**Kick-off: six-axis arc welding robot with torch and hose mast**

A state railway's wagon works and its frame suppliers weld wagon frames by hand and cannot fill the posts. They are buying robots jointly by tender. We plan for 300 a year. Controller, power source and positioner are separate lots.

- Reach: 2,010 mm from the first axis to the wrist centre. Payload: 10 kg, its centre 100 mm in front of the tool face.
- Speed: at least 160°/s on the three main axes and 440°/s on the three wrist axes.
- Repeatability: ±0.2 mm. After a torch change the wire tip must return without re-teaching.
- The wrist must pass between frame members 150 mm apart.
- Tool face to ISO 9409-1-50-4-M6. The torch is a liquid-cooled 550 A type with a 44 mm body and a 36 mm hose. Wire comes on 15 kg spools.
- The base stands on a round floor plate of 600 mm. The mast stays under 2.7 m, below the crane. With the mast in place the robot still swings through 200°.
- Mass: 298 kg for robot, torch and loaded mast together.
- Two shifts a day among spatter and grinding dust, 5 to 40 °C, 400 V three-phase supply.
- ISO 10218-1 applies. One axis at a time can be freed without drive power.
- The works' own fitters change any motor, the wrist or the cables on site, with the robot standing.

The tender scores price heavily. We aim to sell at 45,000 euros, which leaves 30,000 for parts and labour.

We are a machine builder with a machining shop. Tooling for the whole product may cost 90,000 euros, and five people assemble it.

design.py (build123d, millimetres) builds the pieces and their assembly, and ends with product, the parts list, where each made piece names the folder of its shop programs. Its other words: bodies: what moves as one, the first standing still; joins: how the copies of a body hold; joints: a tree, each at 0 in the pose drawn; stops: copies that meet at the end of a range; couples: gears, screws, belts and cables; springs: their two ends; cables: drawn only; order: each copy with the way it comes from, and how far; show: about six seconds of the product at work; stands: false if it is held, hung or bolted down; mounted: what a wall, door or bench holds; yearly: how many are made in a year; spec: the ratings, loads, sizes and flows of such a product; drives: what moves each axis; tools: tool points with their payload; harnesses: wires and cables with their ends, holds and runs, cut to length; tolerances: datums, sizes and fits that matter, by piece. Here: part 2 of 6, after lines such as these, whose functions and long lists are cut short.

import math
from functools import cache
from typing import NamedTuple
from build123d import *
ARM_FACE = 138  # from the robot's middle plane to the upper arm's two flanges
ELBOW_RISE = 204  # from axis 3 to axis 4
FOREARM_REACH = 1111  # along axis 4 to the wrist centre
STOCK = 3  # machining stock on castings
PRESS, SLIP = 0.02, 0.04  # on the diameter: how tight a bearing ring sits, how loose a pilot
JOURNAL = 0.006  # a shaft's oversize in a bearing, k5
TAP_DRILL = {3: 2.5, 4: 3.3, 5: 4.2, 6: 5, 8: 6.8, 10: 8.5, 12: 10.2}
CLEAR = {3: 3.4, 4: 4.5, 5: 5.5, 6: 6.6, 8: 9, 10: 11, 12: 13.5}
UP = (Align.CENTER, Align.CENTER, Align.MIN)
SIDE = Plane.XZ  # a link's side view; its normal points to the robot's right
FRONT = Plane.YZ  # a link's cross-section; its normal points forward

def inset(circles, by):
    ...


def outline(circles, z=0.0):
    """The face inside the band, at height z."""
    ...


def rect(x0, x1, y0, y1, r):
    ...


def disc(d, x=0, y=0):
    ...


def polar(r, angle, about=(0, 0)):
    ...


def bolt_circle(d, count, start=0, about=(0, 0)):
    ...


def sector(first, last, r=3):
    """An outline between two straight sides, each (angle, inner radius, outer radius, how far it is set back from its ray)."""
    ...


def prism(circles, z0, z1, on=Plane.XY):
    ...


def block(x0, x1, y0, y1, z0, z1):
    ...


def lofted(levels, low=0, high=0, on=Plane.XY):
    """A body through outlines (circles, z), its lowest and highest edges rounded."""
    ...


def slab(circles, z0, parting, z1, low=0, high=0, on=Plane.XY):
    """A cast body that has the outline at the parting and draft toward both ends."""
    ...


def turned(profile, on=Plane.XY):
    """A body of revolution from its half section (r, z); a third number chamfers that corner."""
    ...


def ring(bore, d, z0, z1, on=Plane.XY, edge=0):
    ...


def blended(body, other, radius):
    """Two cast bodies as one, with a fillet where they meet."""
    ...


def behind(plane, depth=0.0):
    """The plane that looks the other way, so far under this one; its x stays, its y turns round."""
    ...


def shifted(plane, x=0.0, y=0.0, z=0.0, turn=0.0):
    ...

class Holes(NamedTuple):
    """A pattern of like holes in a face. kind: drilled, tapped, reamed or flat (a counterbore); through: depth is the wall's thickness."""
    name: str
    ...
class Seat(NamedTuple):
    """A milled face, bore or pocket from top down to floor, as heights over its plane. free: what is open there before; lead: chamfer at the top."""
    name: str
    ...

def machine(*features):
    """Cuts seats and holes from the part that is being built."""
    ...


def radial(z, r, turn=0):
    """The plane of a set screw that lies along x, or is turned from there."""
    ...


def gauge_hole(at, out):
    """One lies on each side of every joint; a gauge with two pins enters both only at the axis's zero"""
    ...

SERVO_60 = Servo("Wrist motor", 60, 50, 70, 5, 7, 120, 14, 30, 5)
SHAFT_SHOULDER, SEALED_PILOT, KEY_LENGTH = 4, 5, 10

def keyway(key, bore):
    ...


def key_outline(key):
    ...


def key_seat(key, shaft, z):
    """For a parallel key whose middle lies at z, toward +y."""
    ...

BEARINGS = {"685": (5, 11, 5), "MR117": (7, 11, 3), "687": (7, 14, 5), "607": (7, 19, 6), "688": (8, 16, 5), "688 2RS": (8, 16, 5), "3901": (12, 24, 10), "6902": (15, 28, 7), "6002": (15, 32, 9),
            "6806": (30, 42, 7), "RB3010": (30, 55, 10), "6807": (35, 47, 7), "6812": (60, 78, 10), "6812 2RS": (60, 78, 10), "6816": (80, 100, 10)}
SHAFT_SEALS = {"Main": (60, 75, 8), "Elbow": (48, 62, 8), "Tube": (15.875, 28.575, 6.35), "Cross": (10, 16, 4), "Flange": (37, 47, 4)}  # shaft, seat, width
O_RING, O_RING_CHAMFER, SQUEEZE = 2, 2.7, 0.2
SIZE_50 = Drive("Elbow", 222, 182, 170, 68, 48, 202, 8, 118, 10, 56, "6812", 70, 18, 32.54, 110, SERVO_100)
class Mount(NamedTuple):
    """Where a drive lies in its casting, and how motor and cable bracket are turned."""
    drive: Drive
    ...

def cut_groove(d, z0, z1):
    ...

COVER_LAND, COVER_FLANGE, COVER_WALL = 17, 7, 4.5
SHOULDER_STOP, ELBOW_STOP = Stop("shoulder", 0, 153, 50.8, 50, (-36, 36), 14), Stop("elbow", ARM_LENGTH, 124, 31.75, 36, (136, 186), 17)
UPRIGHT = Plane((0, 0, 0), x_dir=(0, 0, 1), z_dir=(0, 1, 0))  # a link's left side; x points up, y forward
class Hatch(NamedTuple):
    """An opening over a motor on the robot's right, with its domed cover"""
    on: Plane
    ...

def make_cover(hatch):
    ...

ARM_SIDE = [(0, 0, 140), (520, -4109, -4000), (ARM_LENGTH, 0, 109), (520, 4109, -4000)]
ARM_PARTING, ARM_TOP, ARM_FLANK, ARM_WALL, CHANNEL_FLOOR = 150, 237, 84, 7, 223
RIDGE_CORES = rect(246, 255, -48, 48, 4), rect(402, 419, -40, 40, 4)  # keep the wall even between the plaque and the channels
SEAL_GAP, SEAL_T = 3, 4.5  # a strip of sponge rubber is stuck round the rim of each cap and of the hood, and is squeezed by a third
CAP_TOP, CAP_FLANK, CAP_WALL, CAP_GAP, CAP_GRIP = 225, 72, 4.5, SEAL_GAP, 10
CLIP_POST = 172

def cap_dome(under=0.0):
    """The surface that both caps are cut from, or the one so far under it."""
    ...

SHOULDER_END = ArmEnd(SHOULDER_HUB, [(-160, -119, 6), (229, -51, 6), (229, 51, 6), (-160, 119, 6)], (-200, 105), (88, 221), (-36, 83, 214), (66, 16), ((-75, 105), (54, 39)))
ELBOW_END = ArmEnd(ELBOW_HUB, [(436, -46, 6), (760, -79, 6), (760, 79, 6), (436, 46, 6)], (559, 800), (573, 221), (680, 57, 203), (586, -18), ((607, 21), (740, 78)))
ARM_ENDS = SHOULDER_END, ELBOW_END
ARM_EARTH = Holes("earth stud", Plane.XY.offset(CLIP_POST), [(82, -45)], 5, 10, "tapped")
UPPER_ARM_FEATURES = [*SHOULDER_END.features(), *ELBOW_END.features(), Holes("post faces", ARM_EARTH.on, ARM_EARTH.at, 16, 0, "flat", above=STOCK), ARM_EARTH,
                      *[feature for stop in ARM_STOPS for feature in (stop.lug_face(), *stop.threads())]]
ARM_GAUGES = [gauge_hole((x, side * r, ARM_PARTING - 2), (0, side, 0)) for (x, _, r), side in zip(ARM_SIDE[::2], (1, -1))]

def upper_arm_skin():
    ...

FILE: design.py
@cache
def upper_arm_hollow():
    with BuildPart() as hollow:
        add(slab(inset(ARM_SIDE, ARM_WALL), ARM_FACE + 2 + ARM_WALL, ARM_FACE, ARM_TOP - ARM_WALL - 3, 3, ARM_FLANK - ARM_WALL - 2))
        for end in ARM_ENDS:
            add(lofted([(inset(end.channel, -4), CHANNEL_FLOOR - ARM_WALL), (inset(end.channel, -15), ARM_TOP)]), mode=Mode.SUBTRACT)
            add([end.flange(), end.frame()], mode=Mode.SUBTRACT)
            add(end.cap_room())
            add(end.bosses(), mode=Mode.SUBTRACT)
            add(end.hub.core())
        add([slab(core, CHANNEL_FLOOR, CHANNEL_FLOOR, ARM_TOP - ARM_WALL, high=2) for core in RIDGE_CORES])
        add(prism(disc(14, *ARM_EARTH.at[0]), ARM_PARTING, CLIP_POST + 2), mode=Mode.SUBTRACT)
    return hollow.part


def make_upper_arm():
    with BuildPart() as arm:
        add(upper_arm_skin())
        add(upper_arm_hollow(), mode=Mode.SUBTRACT)
        machine(*UPPER_ARM_FEATURES, *ARM_GAUGES)
    return arm.part


def make_cap(end):
    with BuildPart() as cap:
        add(end.cap_skin())
        add(end.cap_hollow(), mode=Mode.SUBTRACT)
        machine(*end.cap_features())
    return cap.part


def make_cap_seal(end):
    with BuildPart() as seal:
        add(cap_dome() & end.window(SEAL_GAP - SEAL_T))
        add([cap_dome(CAP_WALL), end.window(SEAL_GAP)], mode=Mode.SUBTRACT)
    return seal.part


def make_shoulder_cap():
    return make_cap(SHOULDER_END)


def make_elbow_cap():
    return make_cap(ELBOW_END)


# ================================================================ elbow housing: x along the forearm, origin on axis 3
ELBOW_TOP, ELBOW_FAR, ELBOW_EDGE, ELBOW_WALL = 295, 130, 10, 8
ELBOW_SIDE = [(0, 0, 129), (-170, 30, 299), (0, ELBOW_TOP - 20, 20), (-138, ELBOW_TOP - 15, 15), (-116, 90, -12)]
ELBOW_CHEEK = [(-640, 10, 763)]  # the left side is crowned toward the top
LOBE = 111
NOSE, NOSE_END, NOSE_BLEND, NOSE_SHEET = [(0, LOBE, 56), (0, ELBOW_RISE, 86)], 234, 36, 4.76
NOSE_HOLES = Holes("nose plate screws", FRONT.offset(NOSE_END), [*bolt_circle(162.5, 8, 22.5, (0, ELBOW_RISE))[:4], *[(side * y, z) for side in (-1, 1) for y, z in ((60, 142), (30, 70.5))]], 4, 9, "tapped")
ROLL_SEAT, NOSE_RIB, LOBE_CORE = 213, 163, disc(56, 0, 96)
# Hollow strain wave unit, size 32, ordered with its output 4 longer, as a spigot
ROLL_OD, ROLL_FT, ROLL_PCD, ROLL_BODY, ROLL_DEPTH, ROLL_OUTZ, ROLL_L = 147, 11, 132, 115, 32.5, 29, 69.5
ROLL_BORE, ROLL_SHAFT, ROLL_OUTD, ROLL_OPCD, ROLL_IND, ROLL_IPCD = 36, 44, 97, 72, 54, 45
ROLL_INPUT_END, ROLL_PROUD, ROLL_PILOT = ROLL_OUTZ + 1 - ROLL_L, 5, 4  # the roll flange's recess bears on 3 of the spigot between the chamfers, and clears the case by 1
WRIST_RATIO = 50
ROLL_PLANE = shifted(FRONT, 0, ELBOW_RISE, ROLL_SEAT, 15)
ROLL_HOLES = Holes("roll reducer screws", ROLL_PLANE, bolt_circle(ROLL_PCD, 12), 5, 10.5, "tapped")
ELBOW_MOTOR_LEAN = 8
ELBOW_MOUNT = Mount(SIZE_50, shifted(Plane((0, ARM_FACE, 0), x_dir=(0, 0, 1), z_dir=(0, 1, 0)), turn=-ELBOW_MOTOR_LEAN), 320, -ELBOW_MOTOR_LEAN, -45 - ELBOW_MOTOR_LEAN, (-115, 120))
ELBOW_HATCH = Hatch(SIDE.offset(ELBOW_FAR + 1), [(0, 0, 70), (79, 14, 25), (31, 131, 20), (-55, 131, 20), (-55, 45, 20)], 6, 58, 16)
REAR = Plane((-106, 0, 0), x_dir=(0, -1, 0), z_dir=(-1, 0, 0))  # seat of the wrist motors' plate
MOTOR_PLATE, MOTOR_PLATE_T = rect(-51, 113, 102, 278, 9), 8
REAR_POCKET, REAR_OPENING = inset(MOTOR_PLATE, -2), rect(-28, 93, 112, 200, 14)
MOTOR_PLATE_HOLES = Holes("motor plate screws", REAR, [(x, y) for x in (-42, 104) for y in (150, 270)], 8, 11, "tapped", True)
MOTOR_PLATE_DOWELS = Holes("motor plate dowels", REAR, [(-43, 132), (80, 271)], 4, 6, "reamed")
HOOD_CABLE_WAY = disc(40, 76, 62)
FOOT_FLAT = 21.5  # behind that seat: the flat that is left where the casting's foot is milled off
BULKHEAD, BULKHEAD_T = REAR.offset(-38), 12  # seat of motor 4's plate
ROLL_PLATE, ROLL_PLATE_T = rect(-36, 101, 164, 261, 8), 9
ROLL_PLATE_HOLES = Holes("roll plate screws", BULKHEAD, [(-28, 172), (-28, 253), (25, 253), (93, 172)], 6, BULKHEAD_T, "tapped", True)
ROLL_PLATE_DOWELS = Holes("roll plate dowels", BULKHEAD, [(-12, 250), (78, 180)], 4, 6, "reamed")
ON_AXIS_4 = (0, ELBOW_RISE)
WRIST_MOTORS = {"roll": polar(74.6, 19, ON_AXIS_4), "bend": polar(96, -47, ON_AXIS_4), "twist": polar(67.5, -90, ON_AXIS_4)}  # seen from behind, for belts of 306, 282 and 225
ELBOW_GAUGES = [gauge_hole((-119.5, ARM_FACE - 8, 0), (-1, 0, 0)), gauge_hole((NOSE_END - 8, 0, ELBOW_RISE + NOSE[1][2]), (0, 0, 1))]
TOP = Plane.XY.offset(ELBOW_TOP - 4.5)
TOP_PANEL, TOP_SHEET = rect(-134, -28, -112, 32, 12), 3.04
TOP_HOLES = Holes("panel screws", TOP, [(x, y) for x in (-125, -37) for y in (-100, 20)], 4, 13, "tapped", True)
ELBOW_HOUSING_FEATURES = [
    *ELBOW_HATCH.features(), *ELBOW_MOUNT.features(),
    Seat("nose face", FRONT, inset(NOSE, -9), NOSE_END + 8, NOSE_END, disc(ROLL_OD - 6, 0, ELBOW_RISE)),
    Seat("roll flange room", FRONT, disc(ROLL_OD + 2, 0, ELBOW_RISE), NOSE_END, ROLL_SEAT, disc(ROLL_BODY - 2 * STOCK, 0, ELBOW_RISE)),
    Seat("roll reducer seat", FRONT, disc(ROLL_BODY, 0, ELBOW_RISE), ROLL_SEAT, ROLL_SEAT - 17, disc(ROLL_BODY - 2 * STOCK, 0, ELBOW_RISE), 0.5, True),
    NOSE_HOLES, ROLL_HOLES,
    Seat("motor plate room", REAR, REAR_POCKET, 49, STOCK + 1, inset(REAR_POCKET, STOCK)), Seat("motor plate seat", REAR, REAR_POCKET, STOCK + 1, 0, REAR_OPENING), MOTOR_PLATE_HOLES, MOTOR_PLATE_DOWELS,
    Seat("roll plate seat", BULKHEAD, inset(ROLL_PLATE, -1), STOCK + 1, 0), ROLL_PLATE_HOLES, ROLL_PLATE_DOWELS,
    Seat("fixture foot", REAR, rect(-72, 72, -24, 24, 9), 48, FOOT_FLAT),
    Seat("panel seat", TOP, inset(TOP_PANEL, -1), 6, 0), TOP_HOLES]


def elbow_cheek(wall):
    return prism(inset(ELBOW_CHEEK, wall), -200, 300, FRONT).rotate(Axis((0, *ELBOW_CHEEK[0][:2]), (1, 0, 0)), 180)


def elbow_nose(wall, end):
    """The nose, flaring into the box's front, or the room in it."""
    front = prism(inset([*inset(ELBOW_SIDE, 6)[:2], (-52, 360, 14), (-200, 200, 20)], wall), -200, 200, SIDE)
    nose = blended(front, prism(inset(NOSE, wall), -40, end, FRONT), NOSE_BLEND + wall)
    return nose & slab(rect(-10, 300, 10, ELBOW_TOP - 2 - wall, 5), wall - 122, 0, 122 - wall, on=SIDE)


def elbow_body(wall):
    """The box behind the nose, or the room in it."""
    edge = max(ELBOW_EDGE - wall, 3)
    body = (slab(inset(ELBOW_SIDE, wall), -140, 0, ELBOW_FAR - wall, 0, edge, SIDE) & elbow_cheek(wall)).solid()
    return body.fillet(edge, max(body.faces(), key=lambda face: face.center().Y).edges())


@cache
def elbow_housing_skin():
    with BuildPart() as skin:
        add(elbow_body(0))
        add(elbow_nose(0, NOSE_END + 7) & elbow_cheek(3))
        add(turned([(0, -36), (122, -36), (118.5, 1), (0, 1)], ELBOW_MOUNT.on))
        add(ELBOW_HATCH.land())
        (front, rear), inner = ELBOW_STOP.meets(-1), ELBOW_STOP.r - 10
        add(slab(sector((rear, inner, ELBOW_STOP.r + ELBOW_STOP.width + 3, 0), (front, inner, 147, 0)), 106, 106, ARM_FACE + 1, on=UPRIGHT))  # stop lug
    return skin.solid()


@cache
def elbow_housing_hollow():
    bulkhead = prism(rect(-200, 200, 156, 320, 5), -BULKHEAD_T, STOCK, BULKHEAD).cut(prism([(*ON_AXIS_4, 35), (*WRIST_MOTORS["roll"], 26)], -20, 20, BULKHEAD))
    with BuildPart() as hollow:
        add(elbow_body(ELBOW_WALL))
        add(elbow_nose(ELBOW_WALL, NOSE_RIB - ELBOW_WALL) & elbow_cheek(ELBOW_WALL + 4))
        for metal in (ELBOW_MOUNT.boss(), ELBOW_HATCH.land(), prism(disc(250), -72, 0, ELBOW_MOUNT.on), block(-200, -95, -200, 200, 76, 320), block(-200, -22, -200, 42, 278, 320), bulkhead):
            add(metal, mode=Mode.SUBTRACT)
        for d, x0, x1 in ((ROLL_OD - 4, ROLL_SEAT + STOCK, NOSE_END + 12), (150, NOSE_RIB, ROLL_SEAT - 16), (ROLL_BODY - 2 * STOCK, 140, NOSE_END)):
            add(prism(disc(d, 0, ELBOW_RISE), x0, x1, FRONT))
        add([prism(LOBE_CORE, 140, NOSE_END + 12, FRONT), prism(HOOD_CABLE_WAY, -30, 40, REAR)])
        add([prism(inset(REAR_POCKET, STOCK), STOCK, 60, REAR), prism(REAR_OPENING, -20, 10, REAR), prism(inset(ROLL_PLATE, -3), -20, 10, REAR)])
        add([prism(rect(-90, -46, -100, 20, 10), -20, 10, TOP), prism(ELBOW_HATCH.shape, -20, 8, ELBOW_HATCH.on), ELBOW_MOUNT.core()])
    return hollow.part


def make_elbow_housing():
    with BuildPart() as housing:
        add(elbow_housing_skin())
        add(elbow_housing_hollow(), mode=Mode.SUBTRACT)
        machine(*ELBOW_HOUSING_FEATURES, *ELBOW_GAUGES)
    return housing.part


def make_elbow_cover():
    return make_cover(ELBOW_HATCH)


def make_top_panel():
    with BuildPart() as panel:
        with BuildSketch():
            add(outline(TOP_PANEL))
            with Locations(*TOP_HOLES.at):
                Circle(CLEAR[4] / 2, mode=Mode.SUBTRACT)
        extrude(amount=TOP_SHEET)
    return panel.part


def make_nose_plate():
    with BuildPart() as plate:
        with BuildSketch():
            add(outline(NOSE))
            with Locations((0, ELBOW_RISE)):
                Circle(FOREARM_ROOT_D / 2 + 1, mode=Mode.SUBTRACT)
            with Locations(*NOSE_HOLES.at):
                Circle(CLEAR[4] / 2, mode=Mode.SUBTRACT)
        extrude(amount=NOSE_SHEET)
    return plate.part


# ---------------------------------------------------------------- rear hood, drawn on the motor plate's seat
HOOD_DEPTH, HOOD_BACK, HOOD_START = 155, 6, -8
HOOD_MOUTH = [(-62, 16, 20), (104, 16, 20), (104, 282, 20), (-40, 282, 20), (-88, 110, 20)]
HOOD_END = [(-38, 43, 20), (95, 43, 20), (95, 237, 20), (-36, 237, 20), (-42, 110, 20)]
HOOD_TRIM = block(-140, 0, -200, 200, 270, 330)  # clear of the top panel
PILLARS = [(-30, 222), (-42, 113), (86, 180)]
HOOD_HOLES = Holes("screw holes", Plane.XY.offset(HOOD_DEPTH), PILLARS, CLEAR[5], HOOD_BACK, through=True)
REAR_HOOD_FEATURES = [Seat("back", Plane.XY.offset(HOOD_DEPTH), inset(HOOD_END, -2), 3, 0),
                      Holes("pillar seats", behind(HOOD_HOLES.on, HOOD_BACK), [(x, -y) for x, y in PILLARS], 16, 0, "flat", above=2), HOOD_HOLES]


def hood_skin():
    return lofted([(HOOD_MOUTH, HOOD_START), (HOOD_END, HOOD_DEPTH + 2)], high=10)


def hood_room():
    return lofted([(inset(HOOD_MOUTH, COVER_WALL), HOOD_START - 1), (inset(HOOD_END, COVER_WALL), HOOD_DEPTH + 2)]).split(Plane.XY.offset(HOOD_DEPTH - HOOD_BACK - 2), Keep.BOTTOM)


def hood_land(gap):
    """The housing's back, with its draft and its flat, grown by the gap."""
    back = slab(inset(ELBOW_SIDE, -gap), -200, 0, 200, on=SIDE).cut(prism(rect(-200, 200, -30, 30, 1), FOOT_FLAT + gap, 60, REAR))
    return REAR.location.inverse() * back


def hood_hollow():
    return hood_room().fuse(hood_land(SEAL_GAP), REAR.location.inverse() * HOOD_TRIM)


def make_hood_seal():
    with BuildPart() as seal:
        add(hood_skin() & hood_land(SEAL_GAP))
        add([hood_room(), hood_land(SEAL_GAP - SEAL_T), REAR.location.inverse() * HOOD_TRIM], mode=Mode.SUBTRACT)
    return seal.part


def make_rear_hood():
    with BuildPart() as hood:
        add(hood_skin())
        add(hood_hollow(), mode=Mode.SUBTRACT)
        machine(*REAR_HOOD_FEATURES)
    return hood.part


# ---------------------------------------------------------------- axis 4 drive
ROLL_OUTPUT_HOLES = Holes("output", Plane.XY.offset(ROLL_OUTZ), bolt_circle(ROLL_OPCD, 12), 5, 7.5, "tapped")
ROLL_INPUT_HOLES = Holes("input", behind(Plane.XY.offset(ROLL_INPUT_END)), bolt_circle(ROLL_IPCD, 6), 4, 4.5, "tapped")
# A hollow shaft leads from the reducer's input back to a belt in front of motor 4's plate; its sizes count along the forearm from axis 3
ROLL_HEAD, ROLL_WEB, ROLL_PULLEYS, ROLL_TAIL = ROLL_SEAT + ROLL_INPUT_END, 6, -66, -76
ROLL_SHAFT_D, ROLL_SHAFT_BORE, ROLL_KEY = 35, 25.4, 4
BELT_PITCH, BELT_WIDTH, PULLEY_WIDTH, PULLEY_SET, PULLEY_PIN = 3, 9, 12, 3.5, 8.5  # HTD 3M
ROLL_SHAFT_PROFILE = [(ROLL_SHAFT_BORE / 2, ROLL_TAIL + BEARINGS["6902"][2]), ((BEARINGS["6902"][1] - PRESS) / 2, ROLL_TAIL + BEARINGS["6902"][2]), ((BEARINGS["6902"][1] - PRESS) / 2, ROLL_TAIL, 0.5),
                      ((ROLL_SHAFT_D + JOURNAL) / 2, ROLL_TAIL, 0.5), ((ROLL_SHAFT_D + JOURNAL) / 2, ROLL_PULLEYS + PULLEY_WIDTH), (18.5, ROLL_PULLEYS + PULLEY_WIDTH), (18.5, ROLL_HEAD - ROLL_WEB),
                      (ROLL_IND / 2, ROLL_HEAD - ROLL_WEB, 0.5), (ROLL_IND / 2, ROLL_HEAD, 0.5), ((ROLL_BORE - PRESS) / 2, ROLL_HEAD), ((ROLL_BORE - PRESS) / 2, ROLL_HEAD + 4, 0.5), (ROLL_SHAFT_BORE / 2, ROLL_HEAD + 4, 2)]
ROLL_SHAFT_HOLES = Holes("screw holes", Plane.XY.offset(ROLL_HEAD), ROLL_INPUT_HOLES.at, CLEAR[4], ROLL_WEB, through=True)
ROLL_KEY_SEAT = key_seat(ROLL_KEY, ROLL_SHAFT_D, ROLL_PULLEYS + KEY_LENGTH / 2)


def make_roll_reducer_case():
    with BuildPart() as case:
        add(ring(ROLL_SHAFT + 0.9, ROLL_BODY - SLIP, -ROLL_DEPTH, ROLL_OUTZ - ROLL_PROUD, edge=0.8))
        add(ring(ROLL_BODY - 2, ROLL_OD, 0, ROLL_FT))
        with PolarLocations(ROLL_PCD / 2, 12):
            Hole(CLEAR[5] / 2)
        add(ring(0, ROLL_OUTD + 0.9, 2, ROLL_OUTZ), mode=Mode.SUBTRACT)
    return case.part


def make_roll_reducer_output():
    with BuildPart() as output:
        add(ring(ROLL_SHAFT + 0.9, ROLL_OUTD, 2.3, ROLL_OUTZ, edge=0.5))
        machine(ROLL_OUTPUT_HOLES)
    return output.part


def make_roll_reducer_input():
    with BuildPart() as shaft:
        add(turned([(ROLL_BORE / 2, ROLL_INPUT_END), (ROLL_IND / 2, ROLL_INPUT_END), (ROLL_IND / 2, -ROLL_DEPTH - 0.4), (ROLL_SHAFT / 2, -ROLL_DEPTH - 0.4), (ROLL_SHAFT / 2, ROLL_OUTZ + 1, 0.5), (ROLL_BORE / 2, ROLL_OUTZ + 1)]))
        machine(ROLL_INPUT_HOLES._replace(kind="flat"))
    return shaft.part


def make_roll_shaft():
    with BuildPart() as shaft:
        add(turned(ROLL_SHAFT_PROFILE))
        machine(ROLL_SHAFT_HOLES, ROLL_KEY_SEAT)
    return shaft.part


def make_parallel_key(width):
    with BuildPart() as key:
        extrude(outline(key_outline(width)), width)
    return key.part


# ---------------------------------------------------------------- belts of axes 4 to 6, shafts of axes 5 and 6
BEND_CENTRES, TWIST_CENTRES = 112.5, 75
TUBE_D, TUBE_BORE, INNER_D, CROSS_D = 15, 12.5, 7, 8
# No hub drives by friction alone: a spring pin goes through it, or it has a key, or the dog points of two screws pass the drive tube's wall
HUB_PIN, HUB_PIN_LENGTH, DOG_D, DOG_LENGTH, DOG_SCREW = 2.5, 16, 2.5, 1.2, 6
PLATE_BACK, ROLL_PLATE_BACK = Plane.XY.offset(MOTOR_PLATE_T), Plane.XY.offset(ROLL_PLATE_T)


def motor_threads(back, *axes):
    """M4 in holes of 5.5: the motors slide to tighten the belts."""
    return Holes("motor screws", back, [p for axis in axes for p in SERVO_60.bolts(WRIST_MOTORS[axis])], 4, back.origin.Z, "tapped", True)


def plate_features(back, screws, dowels, bearing, *axes):
    """The bearing's outer ring floats in its bore, so that the shaft is free to grow."""
    thick = back.origin.Z
    return [*[Seat("motor opening", back, disc(SERVO_60.pilot + 2, *WRIST_MOTORS[axis]), 0, -thick - 0.5) for axis in axes], motor_threads(back, *axes),
            Seat("bearing seat", back, disc(BEARINGS[bearing][1] + PRESS / 2, *ON_AXIS_4), 0, -thick - 0.5, None, 0.5, True),
            Holes("screw holes", back, screws.at, CLEAR[screws.d], thick, through=True), Holes("dowel holes", back, dowels.at, dowels.d + 0.03, thick + 0.5, "reamed", True)]


PILLAR_HOLES = Holes("pillars", PLATE_BACK, PILLARS, 5, MOTOR_PLATE_T, "tapped", True)
MOTOR_PLATE_FEATURES = [*plate_features(PLATE_BACK, MOTOR_PLATE_HOLES, MOTOR_PLATE_DOWELS, "607", "bend", "twist"), PILLAR_HOLES,
                        Seat("window for motor 4", shifted(PLATE_BACK, *WRIST_MOTORS["roll"]), rect(-33, 33, -33, 33, 9), 0, -MOTOR_PLATE_T - 0.5)]
ROLL_PLATE_FEATURES = plate_features(ROLL_PLATE_BACK, ROLL_PLATE_HOLES, ROLL_PLATE_DOWELS, "6807", "roll")


def make_motor_plate():
    with BuildPart() as plate:
        extrude(outline(MOTOR_PLATE), MOTOR_PLATE_T)
        machine(*MOTOR_PLATE_FEATURES)
    return plate.part


def make_roll_plate():
    with BuildPart() as plate:
        extrude(outline(ROLL_PLATE), ROLL_PLATE_T)
        machine(*ROLL_PLATE_FEATURES)
    return plate.part

def set_holes(bore, z, hub):
    """A hub's threads for its set screws: two on the drive tube, one elsewhere."""
    return [Holes("set screw", radial(z, hub, turn), [(0, 0)], 4, hub + 1 - bore / 2, "flat") for turn in ((0, 90) if bore == TUBE_D else (0,))]


def pin_hole(d, z):
    """For the spring pin through a hub or shaft of that diameter."""
    return Holes("pin hole", radial(z, d / 2), [(0, 0)], HUB_PIN, d, through=True)


class Pulley(NamedTuple):
    """One of each pair has flanges; the belt slips on over the other."""
    name: str
    bore: float
    flanged: bool
    teeth: int = 30
    key: int = 0
    collar: float = 0  # against a bearing, in place of set screws
    recess: tuple = ()  # diameter and depth of the room for a bearing under the belt

    @property
    def r(self):
        return self.teeth * BELT_PITCH / math.tau

    @property
    def pinned(self):
        return self.bore in (INNER_D, CROSS_D)

    def set_holes(self):
        return [] if self.collar or self.pinned else set_holes(self.bore, PULLEY_SET, math.floor(self.r))


INNER_PULLEY, TUBE_PULLEY, MOTOR_PULLEY = Pulley("Pulley 7", INNER_D, True), Pulley("Pulley 15", TUBE_D, True), Pulley("Pulley 14", SERVO_60.shaft, False, key=SERVO_60.key)
WRIST_PULLEY, PLAIN_PULLEY = Pulley("Pulley 8", CROSS_D, True), Pulley("Plain pulley 8", CROSS_D, False)
BEND_PULLEY = Pulley("Bend pulley", CROSS_D, False, recess=(21, 5))
ROLL_PULLEY = Pulley("Roll pulley", ROLL_SHAFT_D, True, 60, ROLL_KEY, ROLL_PULLEYS - ROLL_TAIL - BEARINGS["6807"][2])
ROLL_MOTOR_PULLEY = Pulley("Roll motor pulley", SERVO_60.shaft, False, 44, SERVO_60.key)
BELT_LAND, BELT_BACK = 0.38, 0.8  # from the pitch line
MOTOR_PULLEYS = {"roll": (ROLL_PULLEY, ROLL_MOTOR_PULLEY), "bend": (TUBE_PULLEY, MOTOR_PULLEY), "twist": (INNER_PULLEY, MOTOR_PULLEY)}
MOTOR_BELTS = {axis: [(*ON_AXIS_4, driven.r), (*WRIST_MOTORS[axis], driver.r)] for axis, (driven, driver) in MOTOR_PULLEYS.items()}
IDLERS, IDLER_THROW = {"bend": (-68, 14.6), "twist": (-34, 16.85)}, 2.5  # each presses on its belt's back, and is set by turning its eccentric
WRIST_BELTS = {axis: [(-centres, 0, WRIST_PULLEY.r), (0, 0, PLAIN_PULLEY.r), (*IDLERS[axis], -BEARINGS["3901"][1] / 2 - BELT_BACK)] for axis, centres in (("bend", BEND_CENTRES), ("twist", TWIST_CENTRES))}


@cache
def make_pulley(p):
    tip = p.r - BELT_LAND
    with BuildPart() as pulley:
        with BuildSketch():
            Circle(tip)
            with PolarLocations(tip - 0.25, p.teeth):
                Circle(1.03, mode=Mode.SUBTRACT)
        extrude(amount=PULLEY_WIDTH)
        if p.flanged:
            with Locations((0, 0, 0), (0, 0, PULLEY_WIDTH - 1)):
                Cylinder(tip + 2, 1, align=UP)
        if p.collar:
            add(ring(0, p.bore + 3, -p.collar, 0))
        Hole(p.bore / 2)
        if p.key:
            add(keyway(p.key, p.bore), mode=Mode.SUBTRACT)
        if p.recess:
            add([ring(0, p.recess[0], 0, p.recess[1]), ring(0, 3 * p.r, 0, 1)], mode=Mode.SUBTRACT)
        for hole in [pin_hole(2 * p.r, PULLEY_PIN)] if p.pinned else p.set_holes():
            machine(hole)
    return pulley.part


def belt_length(wheels):
    return round(outline(wheels).outer_wire().length)


def make_belt(wheels):
    """Round these pitch circles; the teeth lie in the grooves and are left off"""
    with BuildPart() as belt:
        with BuildSketch(Plane.XY.offset((PULLEY_WIDTH - BELT_WIDTH) / 2)):
            add(outline(inset(wheels, -BELT_BACK)))
            add(outline(inset(wheels, BELT_LAND)), mode=Mode.SUBTRACT)
        extrude(amount=BELT_WIDTH)
    return belt.part


ECCENTRIC_FOOT, ECCENTRIC_R = 1.5, (BEARINGS["3901"][0] + PRESS / 2) / 2
ECCENTRIC_TOP = ECCENTRIC_FOOT + BEARINGS["3901"][2]
ECCENTRIC_PROFILE = [(0, 0), (7.5, 0, 0.3), (7.5, ECCENTRIC_FOOT), (ECCENTRIC_R, ECCENTRIC_FOOT), (ECCENTRIC_R, ECCENTRIC_TOP, 0.3), (0, ECCENTRIC_TOP)]
ECCENTRIC_HOLES = [Holes("screw hole", Plane.XY.offset(ECCENTRIC_TOP), [(IDLER_THROW, 0)], 4.1, ECCENTRIC_TOP, through=True), Holes("spanner hole", Plane.XY.offset(ECCENTRIC_TOP), [(-3.2, 0)], 2.5, 5)]


@cache
def make_idler_eccentric():
    with BuildPart() as eccentric:
        add(turned(ECCENTRIC_PROFILE))
        machine(*ECCENTRIC_HOLES)
    return eccentric.part


MITRE_MODULE, MITRE_TEETH, MITRE_FACE = 1.25, 20, 6
MITRE_END, MITRE_PIN = 23.5, 19.5  # from the apex
MITRE_SHIM = 0.5  # behind the hub: it takes the thrust, and is chosen to leave 0.06 of backlash; the hub is then drilled to meet the shaft's pin hole
TUBE_MITRE_END, TUBE_MITRE_SET, TUBE_SOCKET = 33.5, 29.5, 17.5


def mitre_set_holes(bore):
    return set_holes(bore, TUBE_MITRE_SET, 12) if bore == TUBE_D else []


@cache
def make_mitre_gear(bore):
    """Apex at the origin, hub upward, one tooth along x."""
    m, r, lean = MITRE_MODULE, MITRE_MODULE * MITRE_TEETH / 2, math.sqrt(0.5)
    cone = r / lean
    toe = 1 - MITRE_FACE / cone
    at = lambda h, k=1.0: (k * (r + h * lean), k * (r - h * lean))  # h above the pitch cone, k of the way out from the apex
    involute = lambda h: math.tan(a := math.acos(min(cone * math.cos(math.radians(20)) / (cone + h), 1))) - a
    gap = lambda h: math.degrees((math.pi / 2 + 0.025) / MITRE_TEETH + (involute(h) - involute(0)) / lean)
    heights = [-1.25 * m, -0.6 * m, 0, 0.6 * m, 1.2 * m]
    section = lambda k: Wire.make_polygon([(*polar(at(h, k)[0], side * gap(h)), at(h, k)[1]) for side in (-1, 1) for h in heights[::side]])
    if bore == TUBE_D:
        _, race, width = BEARINGS["687"]
        hub = [(10, 16), (12, 17), (12, TUBE_MITRE_END - 1), (10, TUBE_MITRE_END), (bore / 2, TUBE_MITRE_END, 0.4), (bore / 2, TUBE_SOCKET),
               (race / 2, TUBE_SOCKET), (race / 2, TUBE_SOCKET - width), (5.5, TUBE_SOCKET - width)]
    else:
        hub = [(10, MITRE_END, 0.5), (bore / 2, MITRE_END)]
    with BuildPart() as gear:
        add(turned([(hub[-1][0], at(-1.6 * m, toe)[1]), at(-1.6 * m, toe), at(m, toe), at(m), (10, 15), *hub]))
        with PolarLocations(0, MITRE_TEETH, 180 / MITRE_TEETH):
            add(Solid.make_loft([section(toe - 0.05), section(1.05)], ruled=True), mode=Mode.SUBTRACT)
        machine(*mitre_set_holes(bore) or [pin_hole(20, MITRE_PIN)])
    return gear.part


WRIST_ROOT, WRIST_FLANGE = -168, 12  # from the wrist centre
SHAFT_NOSE = 9.5  # from a mitre gear's apex to its shaft
TWIST_PULLEYS, BEND_PULLEYS = -105, -92  # where the two belts behind the elbow begin
TUBE_LENGTH = FOREARM_REACH - BEND_CENTRES - TUBE_SOCKET - BEND_PULLEYS
TUBE_NOSE, STEADY_AT = BEND_PULLEYS + TUBE_LENGTH, 440  # from axis 3; the middle bearing halves the tube's span, which then whirls at about 7000 rpm
TUBE_STOCK, TUBE_EASED, TUBE_SEAL_LAND = 15.875, 14.96, 15.8
TUBE_R, TUBE_SHOULDER, TUBE_RAW = (TUBE_D + JOURNAL) / 2, 25, (58, TUBE_NOSE - STEADY_AT - BEARINGS["6002"][2])  # ground only outside this stretch
TUBE_TAIL, TUBE_TAIL_R = TUBE_LENGTH - 26, (TUBE_D - JOURNAL) / 2  # slides into its bearing, so that the wrist draws out
TUBE_ENDS = ([(TUBE_R - 0.3, 0), (TUBE_R, 0.3), (TUBE_R, TUBE_SHOULDER), (TUBE_SEAL_LAND / 2, TUBE_SHOULDER), (TUBE_SEAL_LAND / 2, TUBE_RAW[0])],
             [(TUBE_R, TUBE_RAW[1]), (TUBE_R, TUBE_RAW[1] + 10), (TUBE_EASED / 2, TUBE_RAW[1] + 11), (TUBE_EASED / 2, TUBE_TAIL - 1), (TUBE_TAIL_R, TUBE_TAIL), (TUBE_TAIL_R, TUBE_LENGTH - 0.3), (TUBE_TAIL_R - 0.3, TUBE_LENGTH)])
TUBE_DOG_HOLES = [hole._replace(name="dog point", d=DOG_D, depth=2, kind="drilled") for z in (TUBE_MITRE_SET - TUBE_SOCKET, TUBE_LENGTH - PULLEY_SET) for hole in set_holes(TUBE_D, z, TUBE_D / 2)]
# The inner shaft counts back from its gear's apex. The gear sits between two bearings; the rear one, in the tube's gear, is clamped between a shoulder and the spacer and locates the shaft both ways.
INNER_APEX, INNER_STOCK, INNER_R = FOREARM_REACH - TWIST_CENTRES, 7.938, (INNER_D + JOURNAL) / 2
INNER_NOSE, INNER_SHOULDER, INNER_TAIL = -16, BEND_CENTRES - TWIST_CENTRES + TUBE_SOCKET, INNER_APEX - REAR.origin.X + MOTOR_PLATE_T - 1
# Three sealed ball bearings, greased for life, steady it in the tube: it whirls at 11000 rpm and runs at 4600 at most. They are bonded to the shaft on the bench, and stand in one stack
# with their spacers between its shoulder and its pulley. Each wears a rubber tyre that centres it in the drawn bore and keeps its outer ring from turning there.
STEADY_PITCH, INNER_SLIP_R, SPACER_WALL, TAIL_SHIM = 268, (INNER_D - 0.02) / 2, 0.45, (7.05, 10, 2)
INNER_STEADIES = [INNER_APEX - TWIST_PULLEYS - PULLEY_WIDTH - 0.5 - k * STEADY_PITCH for k in (3, 2, 1)]
SPACER_LENGTH = STEADY_PITCH - BEARINGS["MR117"][2]
INNER_ENDS = ([(INNER_R - 0.3, INNER_NOSE), (INNER_R, INNER_NOSE + 0.3), (INNER_R, INNER_SHOULDER)],
              [(INNER_SLIP_R, INNER_STEADIES[0]), (INNER_SLIP_R, INNER_TAIL - 0.3), (INNER_SLIP_R - 0.3, INNER_TAIL)])
INNER_PIN_HOLES = [pin_hole(INNER_D, z) for z in (MITRE_PIN, INNER_APEX - TWIST_PULLEYS - PULLEY_PIN)]
THRUST_SPACER_END = INNER_SHOULDER - BEARINGS["687"][2]
THRUST_SPACER_PROFILE = [(3.55, MITRE_END), (4.5, MITRE_END, 0.2), (4.5, THRUST_SPACER_END, 0.2), (3.55, THRUST_SPACER_END)]
TYRE_R, TYRE_SEAT_R, TYRE_LIP_R, TYRE_LIP, TYRE_WIDTH = TUBE_BORE / 2 + 0.2, BEARINGS["MR117"][1] / 2, 5, 1, BEARINGS["MR117"][2]
STEADY_TYRE_PROFILE = [(TYRE_LIP_R, -TYRE_LIP), (TYRE_R, -TYRE_LIP, 0.6), (TYRE_R, TYRE_WIDTH + TYRE_LIP, 0.6), (TYRE_LIP_R, TYRE_WIDTH + TYRE_LIP),
                       (TYRE_LIP_R, TYRE_WIDTH), (TYRE_SEAT_R, TYRE_WIDTH), (TYRE_SEAT_R, 0), (TYRE_LIP_R, 0)]


def make_drive_tube():
    with BuildPart() as tube:
        add(turned([(TUBE_BORE / 2, 0), *TUBE_ENDS[0], *[(TUBE_STOCK / 2, z) for z in TUBE_RAW], *TUBE_ENDS[1], (TUBE_BORE / 2, TUBE_LENGTH)]))
        machine(*TUBE_DOG_HOLES)
    return tube.part


def make_inner_shaft():
    with BuildPart() as shaft:
        add(turned([(0, INNER_NOSE), *INNER_ENDS[0], (INNER_STOCK / 2, INNER_SHOULDER), (INNER_STOCK / 2, INNER_ENDS[1][0][1]), *INNER_ENDS[1], (0, INNER_TAIL)]))
        machine(*INNER_PIN_HOLES)
    return shaft.part


def make_thrust_spacer():
    with BuildPart() as spacer:
        add(turned(THRUST_SPACER_PROFILE))
    return spacer.part


@cache
def make_steady_spacer():
    return make_pipe(INNER_STOCK, SPACER_WALL, SPACER_LENGTH)


@cache
def make_steady_tyre():
    with BuildPart() as tyre:
        add(turned(STEADY_TYRE_PROFILE))
    return tyre.part


# ================================================================ forearm: x from axis 3 toward the wrist
FOREARM_ROOT, FOREARM_ROOT_D, FOREARM_TIP, FOREARM_FLANGE = 248, 152, FOREARM_REACH + WRIST_ROOT, 10
FOREARM_ROWS = [(FOREARM_ROOT - 7, 153, 153), (420, 133, 137), (590, 111, 122), (760, 94, 109), (930, 82, 96)]  # x, wide, high
FOREARM_ROOM = [(FOREARM_ROOT + 14, 108, 108), (340, 113, 115), (440, 116, 121), (590, 99, 110), (760, 82, 97), (915, 71, 78)]
FOREARM_PLAQUE, PLAQUE_FOOT = [(480, -29, 6), (680, -15, 6), (680, 15, 6), (480, 29, 6)], [(320, -42, 12), (694, -17, 12), (694, 17, 12), (320, 42, 12)]
PLAQUE_PANEL, PLAQUE_SUNK = [(450, -20, 6), (668, -7, 6), (668, 7, 6), (450, 20, 6)], 4
PLAQUE_NOSE, PLAQUE_HALF, PLAQUE_LEAN = 686, 59, 2
ROOT_SPIGOT, TIP_SPIGOT, ROOT_CIRCLE = 100, 56, 134
ROOT_PLAY = 0.08  # H8/f7
ROOT_ANGLES = [22.5 + 45 * k for k in range(8)]
ROOT_POCKET = [(FOREARM_ROOT + FOREARM_FLANGE + 3.3, -5.2, 3.3), (286, 0, 8.5), (299, 0, 4.5), (286, 0, 8.5), (FOREARM_ROOT + FOREARM_FLANGE + 3.3, 5.2, 3.3)]
ROOT_HOLES = Holes("root screws", behind(FRONT.offset(FOREARM_ROOT)), [polar(ROOT_CIRCLE / 2, angle) for angle in ROOT_ANGLES], CLEAR[6], FOREARM_FLANGE, through=True)
TIP_HOLES = Holes("wrist screws", FRONT.offset(FOREARM_TIP), [(y, z) for y in (-24, 24) for z in (-44, 44)], 6, 15, "tapped")
# A dowel at each end carries the zero of axis 4 from the roll flange to the wrist
ROOT_DOWEL = Holes("dowel", ROOT_HOLES.on, [(ROOT_CIRCLE / 2, 0)], 6, 8, "reamed")
TIP_DOWEL = Holes("dowel", TIP_HOLES.on, [(0, 44)], 6, 8, "reamed")
ROOT_POCKETS = [Seat("screw pocket", Plane(Rot(angle, 0, 0)), ROOT_POCKET, FOREARM_ROOT_D / 2 + 1, ROOT_CIRCLE / 2 - 6) for angle in ROOT_ANGLES]
FOREARM_FEATURES = [Seat("root face", ROOT_HOLES.on, disc(FOREARM_ROOT_D + 16), 7, 0, disc(ROOT_SPIGOT - 8)),
                    Seat("root bore", ROOT_HOLES.on, disc(ROOT_SPIGOT), 0, -6, disc(ROOT_SPIGOT - 2 * STOCK), 0.5, True), ROOT_HOLES, ROOT_DOWEL.slip_fit(ROOT_HOLES.on, 9),
                    Seat("tip face", TIP_HOLES.on, rect(-56, 56, -58, 58, 10), 7, 0, disc(TIP_SPIGOT - 12)),
                    Seat("tip bore", TIP_HOLES.on, disc(TIP_SPIGOT), 0, -6, disc(TIP_SPIGOT - 10), 0.5, True), TIP_HOLES, TIP_DOWEL, *ROOT_POCKETS]


def wrist_square(shrink=0):
    """The flange between forearm and wrist; top and bottom are gabled for draft."""
    y, z = 35 - shrink, 37.5 - shrink
    return [(-y, -z, 14), (0, -z - 1, 14), (y, -z, 14), (y, z, 14), (0, z + 1, 14), (-y, z, 14)]


@cache
def forearm_skin():
    with BuildPart() as skin:
        for x, wide, high in FOREARM_ROWS:
            with BuildSketch(shifted(FRONT, z=x, turn=90)):
                Ellipse(high / 2, wide / 2)
        loft()
        add(lofted([(wrist_square(17), FOREARM_TIP - 70), (wrist_square(), FOREARM_TIP - 22), (wrist_square(), FOREARM_TIP + 7)], on=FRONT))
        for turn in (90, -90):  # on each flank two ridges run together round a sunk panel
            on = Plane(Rot(turn, 0, 0) * Pos(PLAQUE_NOSE, 0, PLAQUE_HALF) * Rot(0, PLAQUE_LEAN, 0) * Pos(-PLAQUE_NOSE, 0, 0))
            add(lofted([(PLAQUE_FOOT, -30), (FOREARM_PLAQUE, 0)], on=on))
            add(lofted([(PLAQUE_PANEL, -PLAQUE_SUNK), (inset(PLAQUE_PANEL, -4), 2)], on=on), mode=Mode.SUBTRACT)
    return skin.solid()


@cache
def forearm_hollow():
    with BuildPart() as hollow:
        for x, wide, high in FOREARM_ROOM:
            with BuildSketch(shifted(FRONT, z=x, turn=90)):
                Ellipse(high / 2, wide / 2)
        loft()
        add([prism(disc(ROOT_SPIGOT - 2 * STOCK), FOREARM_ROOT - 12, FOREARM_ROOT + 20, FRONT), prism(disc(TIP_SPIGOT - 10), FOREARM_TIP - 40, FOREARM_TIP + 12, FRONT)])
    return hollow.part


def make_forearm():
    with BuildPart() as forearm:
        add(forearm_skin())
        add(forearm_hollow(), mode=Mode.SUBTRACT)
        machine(*FOREARM_FEATURES)
    return forearm.part


ROLL_FLANGE_T = FOREARM_ROOT - ROLL_SEAT - ROLL_OUTZ  # z = 0 on the reducer's output
STEADY_FOOT, STEADY_GRIP, STEADY_SEAT = 4, 14, 37.5  # the tube that carries the drive tube's middle bearing is pressed in here
ROLL_FLANGE_PROFILE = [(23.5, 0), ((ROLL_OUTD + PRESS) / 2, 0), ((ROLL_OUTD + PRESS) / 2, -ROLL_PILOT, 0.5), (59, -ROLL_PILOT), (59, -6), (FOREARM_ROOT_D / 2, -6, 0.5), (FOREARM_ROOT_D / 2, ROLL_FLANGE_T, 0.5),
                       ((ROOT_SPIGOT - ROOT_PLAY) / 2, ROLL_FLANGE_T), ((ROOT_SPIGOT - ROOT_PLAY) / 2, 9.5, 0.8), (24, 9.5), (24, STEADY_FOOT + STEADY_GRIP, 0.5), (STEADY_SEAT / 2, STEADY_FOOT + STEADY_GRIP, 0.5),
                       (STEADY_SEAT / 2, STEADY_FOOT), (13.5, STEADY_FOOT), (13.5, 2), (23.5, 2)]
ROLL_FLANGE_GAUGE = gauge_hole((0, FOREARM_ROOT_D / 2, 1.5), (0, 1, 0))
STEADY_D, STEADY_BORE, STEADY_LENGTH = 38.1, 28.575, STEADY_AT + 14 - ROLL_SEAT - ROLL_OUTZ - STEADY_FOOT
STEADY_RACE = (BEARINGS["6002"][1] + PRESS / 2) / 2  # the bearing floats
STEADY_TUBE_PROFILE = [(STEADY_BORE / 2, 0), (STEADY_SEAT / 2 + 0.025, 0, 0.8), (STEADY_SEAT / 2 + 0.025, STEADY_GRIP + 1), (STEADY_D / 2, STEADY_GRIP + 1), (STEADY_D / 2, STEADY_LENGTH),
                       (STEADY_RACE, STEADY_LENGTH, 2), (STEADY_RACE, STEADY_LENGTH - 15), (STEADY_BORE / 2, STEADY_LENGTH - 15)]
ROLL_FLANGE_HOLES = Holes("output screws", Plane.XY.offset(9.5), ROLL_OUTPUT_HOLES.at, CLEAR[5], 9.5, through=True)
ROLL_FLANGE_DOWEL = ROOT_DOWEL._replace(on=Plane.XY.offset(ROLL_FLANGE_T), spare=0.1)
ROLL_FLANGE_FEATURES = [ROLL_FLANGE_HOLES, ROLL_FLANGE_DOWEL, Holes("forearm screws", Plane.XY.offset(ROLL_FLANGE_T), ROOT_HOLES.at, 6, ROLL_FLANGE_T + 6, "tapped", True)]


def make_roll_flange():
    with BuildPart() as flange:
        add(turned(ROLL_FLANGE_PROFILE))
        machine(*ROLL_FLANGE_FEATURES, ROLL_FLANGE_GAUGE)
    return flange.part


def make_steady_tube():
    with BuildPart() as tube:
        add(turned(STEADY_TUBE_PROFILE))
    return tube.part


# ================================================================ wrist: origin at its centre, axis 5 along y
WRIST_R, WRIST_HIGH, WRIST_HALF, FORK_HALF, FORK_ROOT = 47, 38, 48, 35, -49
CHEEKS = {side: Plane((0, 0, 0), x_dir=(1, 0, 0), z_dir=(0, side, 0)) for side in (1, -1)}  # axis 5 is driven in the left one, axis 6 in the right
CARRIER_D, CARRIER_FROM, CARRIER_SEAT, CARRIER_FLANGE = 33, 24, WRIST_HALF - 3, 48  # the centre carrier's body is the shoulder of the tilting body's 6806
CARRIER_BOLTS = bolt_circle(40, 4)
CROSS_SHAFTS = {"bend": shifted(CHEEKS[1], -BEND_CENTRES), "twist": shifted(CHEEKS[-1], -TWIST_CENTRES), "centre": CHEEKS[-1]}
BEND_SEAT, BEND_D, BEND_FLANGE_D, BEND_CIRCLE = 41, 76, 88, 82  # for the trunnion of axis 5
BEND_HOLES = Holes("trunnion screws", CHEEKS[1].offset(BEND_SEAT), bolt_circle(BEND_CIRCLE, 8, 22.5), 3, BEND_SEAT - FORK_HALF, "tapped", True)
TUBE_BEARING_AT = -BEND_CENTRES - TUBE_MITRE_END
WRIST_BACK = behind(FRONT.offset(WRIST_ROOT))
WRIST_COVER_T, WRIST_COVER_GRIP = 15.5, 8
WRIST_COVER_SCREWS = [(x, y) for x in (-51, -143) for y in (-29.5, 29.5)]
WRIST_COVER_NOSE = [(BEND_CIRCLE / 2, 0)]  # a fifth, smaller screw; on the left it passes through the reducer's flange
GASKET_T, GASKET_SQUEEZED = 0.79, 0.65
WRIST_GAUGE = gauge_hole((0, -(FORK_HALF + WRIST_HALF) / 2, WRIST_R), (0, 0, 1))


def cheek_outline(back, corner):
    return [(0, 0, WRIST_R), (-36, WRIST_HIGH + 10, -10), (back + corner, WRIST_HIGH - corner, corner), (back + corner, corner - WRIST_HIGH, corner), (-36, -WRIST_HIGH - 10, -10)]


def carrier_holes(on):
    return Holes("carrier screws", on.offset(CARRIER_SEAT), CARRIER_BOLTS, 3, CARRIER_SEAT - FORK_HALF + 1, "tapped")


def wrist_cover_holes(side):
    return Holes("cover screws", CHEEKS[side].offset(WRIST_HALF), WRIST_COVER_SCREWS, 4, WRIST_HALF - FORK_HALF + 1.5, "tapped")


def cover_nose_hole(side):
    return Holes("cover nose screw", CHEEKS[side].offset(BEND_SEAT), WRIST_COVER_NOSE, 3, BEND_SEAT - FORK_HALF, "tapped", True)


def idler_hole(axis):
    x, y = IDLERS[axis]
    return Holes("idler screw", CHEEKS[1 if axis == "bend" else -1].offset(WRIST_HALF), [(x + IDLER_THROW, y)], 4, WRIST_HALF - FORK_HALF + 1.5, "tapped")


def grease_ports(x, high, room):
    """A gear room is filled through one plug until grease shows at the other: the threads, then the ways"""
    faces = [Plane((x, 0, side * high), x_dir=(1, 0, 0), z_dir=(0, 0, side)) for side in (1, -1)]
    return [Holes("grease plug", on, [(0, 0)], 6, 7, "tapped") for on in faces], [Holes("grease way", on, [(0, 0)], TAP_DRILL[6], high - room + 1) for on in faces]


WRIST_PLUGS, WRIST_GREASE_WAYS = grease_ports(-(BEND_CENTRES + TWIST_CENTRES) / 2, WRIST_HIGH, 14.5)
NOSE_BEARING_AT = -TWIST_CENTRES - INNER_NOSE - BEARINGS["687"][2]
GEAR_ROOM_STEP, GEAR_ROOM_NOSE = NOSE_BEARING_AT - 3, 24  # the gear room narrows at its end, to keep a wall toward the fork's slopes
WRIST_SIDE, WRIST_RECESS = cheek_outline(WRIST_ROOT + 2, 2), rect(-150, -112, -16, 16, 8.5)
FORK_CUTS = [Seat("fork", Plane((FORK_ROOT, 0, 0), x_dir=(0, 1, 0), z_dir=(1, 0, side)), rect(-FORK_HALF, FORK_HALF, -100, 100, 8), 82, 0) for side in (1, -1)]
CARRIER_SEATS = {name: Seat("carrier seat", on, disc(CARRIER_D), CARRIER_SEAT, FORK_HALF - 1 if name == "centre" else 9, None, 0.5, True) for name, on in CROSS_SHAFTS.items()}
WRIST_HOUSING_FEATURES = [
    Seat("tube bearing seat", WRIST_BACK, disc(BEARINGS["6002"][1]), 0, WRIST_ROOT - TUBE_BEARING_AT, None, 0.5, True), Seat("gear room", WRIST_BACK, disc(29), WRIST_ROOT - TUBE_BEARING_AT, WRIST_ROOT - GEAR_ROOM_STEP),
    Seat("gear room nose", WRIST_BACK, disc(GEAR_ROOM_NOSE), WRIST_ROOT - GEAR_ROOM_STEP, WRIST_ROOT - NOSE_BEARING_AT),
    Holes("nose bearing seat", behind(FRONT.offset(NOSE_BEARING_AT)), [(0, 0)], BEARINGS["687"][1] + PRESS, BEARINGS["687"][2] + 0.5, "reamed", spare=0.6),
    Holes("flange screws", WRIST_BACK, TIP_HOLES.at, CLEAR[6], WRIST_FLANGE, through=True), TIP_DOWEL.from_behind().slip_fit(WRIST_BACK, WRIST_FLANGE, True),
    Seat("bend flange room", CHEEKS[1], disc(BEND_FLANGE_D + 0.6), WRIST_HALF, BEND_SEAT), Seat("trunnion seat", CHEEKS[1], disc(BEND_D), BEND_SEAT, FORK_HALF - 1, None, 0.5, True), BEND_HOLES,
    *[feature for name, on in CROSS_SHAFTS.items() for feature in (
        Seat("carrier flange room", on, disc(CARRIER_FLANGE + 0.6), WRIST_HALF, CARRIER_SEAT), CARRIER_SEATS[name], carrier_holes(on))],
    *map(wrist_cover_holes, CHEEKS), *map(cover_nose_hole, CHEEKS), Holes("cover nose way", CHEEKS[-1].offset(WRIST_HALF), WRIST_COVER_NOSE, CLEAR[3], WRIST_HALF - BEND_SEAT, "flat"),
    *[Seat("recess", on.offset(WRIST_HIGH), WRIST_RECESS, 0, -6) for on in (Plane.XY, behind(Plane.XY))], *map(idler_hole, IDLERS), *WRIST_PLUGS, *WRIST_GREASE_WAYS, *FORK_CUTS]


def make_wrist_housing():
    with BuildPart() as housing:
        with BuildSketch(SIDE):
            add(outline(WRIST_SIDE))
        extrude(amount=WRIST_HALF, both=True)
        with BuildSketch(FRONT.offset(WRIST_ROOT)):
            add(outline(wrist_square()))
        extrude(amount=WRIST_FLANGE)
        machine(*WRIST_HOUSING_FEATURES, WRIST_GAUGE)
    return housing.part


WRIST_COVER_SIDE, WRIST_COVER_EDGE = cheek_outline(WRIST_ROOT + WRIST_FLANGE + 2, 10), 4
BELT_ROOM = [(0, 0, 44.2), (-36, 48, -14.6), (-34, 18, 14.5), (*WRIST_COVER_SCREWS[1], -5.3), (-68, 17, 15), (-BEND_CENTRES, 0, 24),
             (-68, -17, 15), (*WRIST_COVER_SCREWS[0], -5.3), (-34, -18, 14.5), (-36, -48, -14.6), (0, 0, 44.2),
             (*polar(36.3, -24), 8), (*WRIST_COVER_NOSE[0], -4.5), (*polar(36.3, 24), 8)]
WRIST_COVER_FEATURES = [Seat("belt room", behind(Plane.XY), BELT_ROOM, 0, -13.5),
                        Holes("nose counterbore", Plane.XY.offset(WRIST_COVER_T), WRIST_COVER_NOSE, 6, WRIST_COVER_T - WRIST_COVER_GRIP, "flat"),
                        Holes("nose screw hole", Plane.XY.offset(WRIST_COVER_GRIP), WRIST_COVER_NOSE, CLEAR[3], WRIST_COVER_GRIP, through=True),
                        Holes("counterbores", Plane.XY.offset(WRIST_COVER_T), WRIST_COVER_SCREWS, 7.5, WRIST_COVER_T - WRIST_COVER_GRIP, "flat"),
                        Holes("screw holes", Plane.XY.offset(WRIST_COVER_GRIP), WRIST_COVER_SCREWS, CLEAR[4], WRIST_COVER_GRIP, through=True)]


@cache
def make_wrist_cover():
    with BuildPart() as cover:
        extrude(outline(WRIST_COVER_SIDE), WRIST_COVER_T)
        fillet(cover.edges().group_by(Axis.Z)[-1], WRIST_COVER_EDGE)
        machine(*WRIST_COVER_FEATURES)
    return cover.part


@cache
def make_wrist_gasket():
    with BuildPart() as gasket:
        with BuildSketch():
            add(outline(WRIST_COVER_SIDE))
            add(outline(BELT_ROOM), mode=Mode.SUBTRACT)
            for d, places in ((4, WRIST_COVER_SCREWS), (3, WRIST_COVER_NOSE)):
                with Locations(*places):
                    Circle(CLEAR[d] / 2, mode=Mode.SUBTRACT)
        extrude(amount=GASKET_T)
    return gasket.part


# Centres the wrist on the forearm, holds the drive tube's bearing in its seat and carries its seal
SPIGOT_REACH = TUBE_BEARING_AT - BEARINGS["6002"][2] - WRIST_ROOT
SPIGOT_SEAL_R, SPIGOT_SEAL_FLOOR = SHAFT_SEALS["Tube"][1] / 2, 1
WRIST_SPIGOT_PROFILE = [(13, SPIGOT_SEAL_FLOOR), (SPIGOT_SEAL_R, SPIGOT_SEAL_FLOOR), (SPIGOT_SEAL_R, -6, 0.5), (TIP_SPIGOT / 2 - 0.02, -6, 0.8), (TIP_SPIGOT / 2 - 0.02, 0), (15.98, 0), (15.98, SPIGOT_REACH, 0.5), (13, SPIGOT_REACH)]
WRIST_O_RING, WRIST_O_RINGS = 1.5, {"Wrist O-ring": 30, "Spigot O-ring": 29}
SPIGOT_GROOVE, CARRIER_GROOVE = [(seat - 2 * WRIST_O_RING * (1 - SQUEEZE), z, z + 2) for seat, z in ((BEARINGS["6002"][1], 6), (CARRIER_D, CARRIER_SEAT - 5))]


def make_wrist_spigot():
    with BuildPart() as spigot:
        add(turned(WRIST_SPIGOT_PROFILE))
        cut_groove(*SPIGOT_GROOVE)
    return spigot.part


CROSS_BEARINGS, CROSS_PULLEY = (CARRIER_FROM, WRIST_HALF - 7), WRIST_HALF + 0.5
CROSS_END = CROSS_PULLEY + PULLEY_WIDTH
CARRIER_BORE = BEARINGS["688"][1] - 0.01  # a lighter press, in steel
CARRIER_NOSE = BEARINGS["6806"][0] - 0.01  # g6: the thin bearing is tight in the tilting body only
BEARING_CARRIER_PROFILE = [(CARRIER_BORE / 2, CARRIER_FROM, 0.3), (CARRIER_NOSE / 2, CARRIER_FROM, 0.5), (CARRIER_NOSE / 2, CARRIER_FROM + 7), ((CARRIER_D - SLIP) / 2, CARRIER_FROM + 7), ((CARRIER_D - SLIP) / 2, CARRIER_SEAT),
                           (CARRIER_FLANGE / 2, CARRIER_SEAT), (CARRIER_FLANGE / 2, WRIST_HALF, 0.3), (6.5, WRIST_HALF), (6.5, CROSS_BEARINGS[1] + 5), (CARRIER_BORE / 2, CROSS_BEARINGS[1] + 5)]
BEARING_CARRIER_FEATURES = [Holes("screw holes", Plane.XY.offset(WRIST_HALF), CARRIER_BOLTS, CLEAR[3], WRIST_HALF - CARRIER_SEAT, through=True)]
CROSS_R = (CROSS_D + JOURNAL) / 2
CROSS_SHAFT_PROFILE = [(0, SHAFT_NOSE), (CROSS_R, SHAFT_NOSE, 0.4), (CROSS_R, CROSS_BEARINGS[0] + 5), (5, CROSS_BEARINGS[0] + 5), (5, CROSS_BEARINGS[1]), (CROSS_R, CROSS_BEARINGS[1]),
                       (CROSS_R, CROSS_END, 0.4), (0, CROSS_END)]
GEAR_PIN_HOLE, PULLEY_PIN_HOLE = pin_hole(CROSS_D, MITRE_PIN), pin_hole(CROSS_D, CROSS_PULLEY + PULLEY_PIN)


@cache
def make_bearing_carrier():
    with BuildPart() as carrier:
        add(turned(BEARING_CARRIER_PROFILE))
        cut_groove(*CARRIER_GROOVE)
        machine(*BEARING_CARRIER_FEATURES)
    return carrier.part


@cache
def make_cross_shaft():
    with BuildPart() as shaft:
        add(turned(CROSS_SHAFT_PROFILE))
        machine(GEAR_PIN_HOLE, PULLEY_PIN_HOLE)
    return shaft.part


# ---------------------------------------------------------------- strain wave sets of axes 5 and 6
CUP_WASHER, CUP_CLEAR, SET_SCREW_SINK = 2, 1, 0.5
CUP_SCREW = 4  # the cups drive by friction under these screws, drawn to 4.5 N m, and are ordered with their bosses drilled to suit
END_WASHER, GENERATOR_SHIM = (4.3, 12, 1), (8.05, 10.5, 1)


class CupSet(NamedTuple):
    """A component set, built into the wrist's own housings and bearings. z = 0 is the circular spline's face toward the cup, which hangs below.
    The wave generator is fitted with its hub inside the cup."""
    name: str
    size: int
    d: float
    width: float
    circle: float
    pitch: float
    cup: float  # down to the output face
    boss: float
    bore: float
    boss_circle: float
    boss_screws: int
    hub: float
    hub_length: float
    shaft: float
    key: int

    @property
    def wall(self):
        return 0.012 * self.pitch

    @property
    def boss_thickness(self):
        return 7 * self.wall

    @property
    def plug(self):
        return self.width - 0.3

    def spline_threads(self, on, depth):
        return Holes("spline screws", on, bolt_circle(self.circle, 12, 15), 3, depth, "tapped")

    def boss_threads(self, on, depth, through=False):
        return Holes("flexspline screws", on, bolt_circle(self.boss_circle, self.boss_screws, 180 / self.boss_screws), CUP_SCREW, depth, "tapped", through)

    @property
    def generator(self):
        return Pos(0, 0, self.plug) * Rot(0, 180, 0)

    def set_holes(self):
        z = (self.width + self.plug + self.hub_length) / 2
        return [Holes("set screw", radial(z, self.hub / 2, turn), [(0, 0)], 3, (self.hub - self.shaft) / 2 + 0.5, "flat") for turn in (0, -90)]

    def set_screw_seats(self, on):
        """In the input shaft of a set that lies on this plane."""
        return [Holes("set screw seat", Plane(on.location * self.generator * hole.on.offset((self.shaft - self.hub) / 2).location), [(0, 0)], 3.1, SET_SCREW_SINK, "flat") for hole in self.set_holes()]

    def washer_profile(self):
        return [(self.bore / 2 + 0.05, 0), (self.boss / 2 - 0.1, 0, 0.5), (self.boss / 2 - 0.1, CUP_WASHER, 0.2), (self.bore / 2 + 0.05, CUP_WASHER)]

    def washer_holes(self):
        return clearance(self.boss_threads(Plane.XY, 0), CUP_WASHER)


BEND_SET = CupSet("Bend", 20, 70, 7.5, 62, 50.8, 21.3, 32, 16, 24, 8, 20.9, 5, 9, 3)  # 25 N m, 56 at start and stop, 6500 rpm

TWIST_SET = CupSet("Twist", 17, 60, 6.5, 54, 43.18, 21.4, 27.2, 11, 19, 6, 18.8, 4.9, 8, 0)  # 16 N m, 34 at start and stop, 7300 rpm


def clearance(threads, grip):
    """The holes in a flange so thick that lies on these threads."""
    return Holes(threads.name, threads.on.offset(grip), threads.at, CLEAR[threads.d], grip, through=True)


def make_turned(profile, *features):
    with BuildPart() as piece:
        add(turned(profile))
        machine(*features)
    return piece.part


def make_circular_spline(s):
    with BuildPart() as spline:
        add(ring(1.002 * s.pitch, s.d, 0, s.width, edge=s.d / 100))  # the fine teeth are drawn smooth
        with Locations(*s.spline_threads(Plane.XY, 0).at):
            Hole(1.75)
    return spline.part


def make_flexspline(s):
    r, t, low, boss = 0.4965 * s.pitch, s.wall, -s.cup, s.boss / 2
    with BuildPart() as cup:
        add(turned([(s.bore / 2, low), (boss, low), (boss, low + t / 2), (r - t / 2, low + t / 2, 3.5 * t), (r - t / 2, -t), (r, 0), (r, s.width), (r - 1.5 * t, s.width),
                    (r - 1.5 * t, low + 1.5 * t, 3 * t), (boss, low + 1.5 * t), (boss, low + s.boss_thickness), (s.bore / 2, low + s.boss_thickness)]))
        with Locations(*s.washer_holes().at):
            Hole(CLEAR[CUP_SCREW] / 2)
    return cup.part
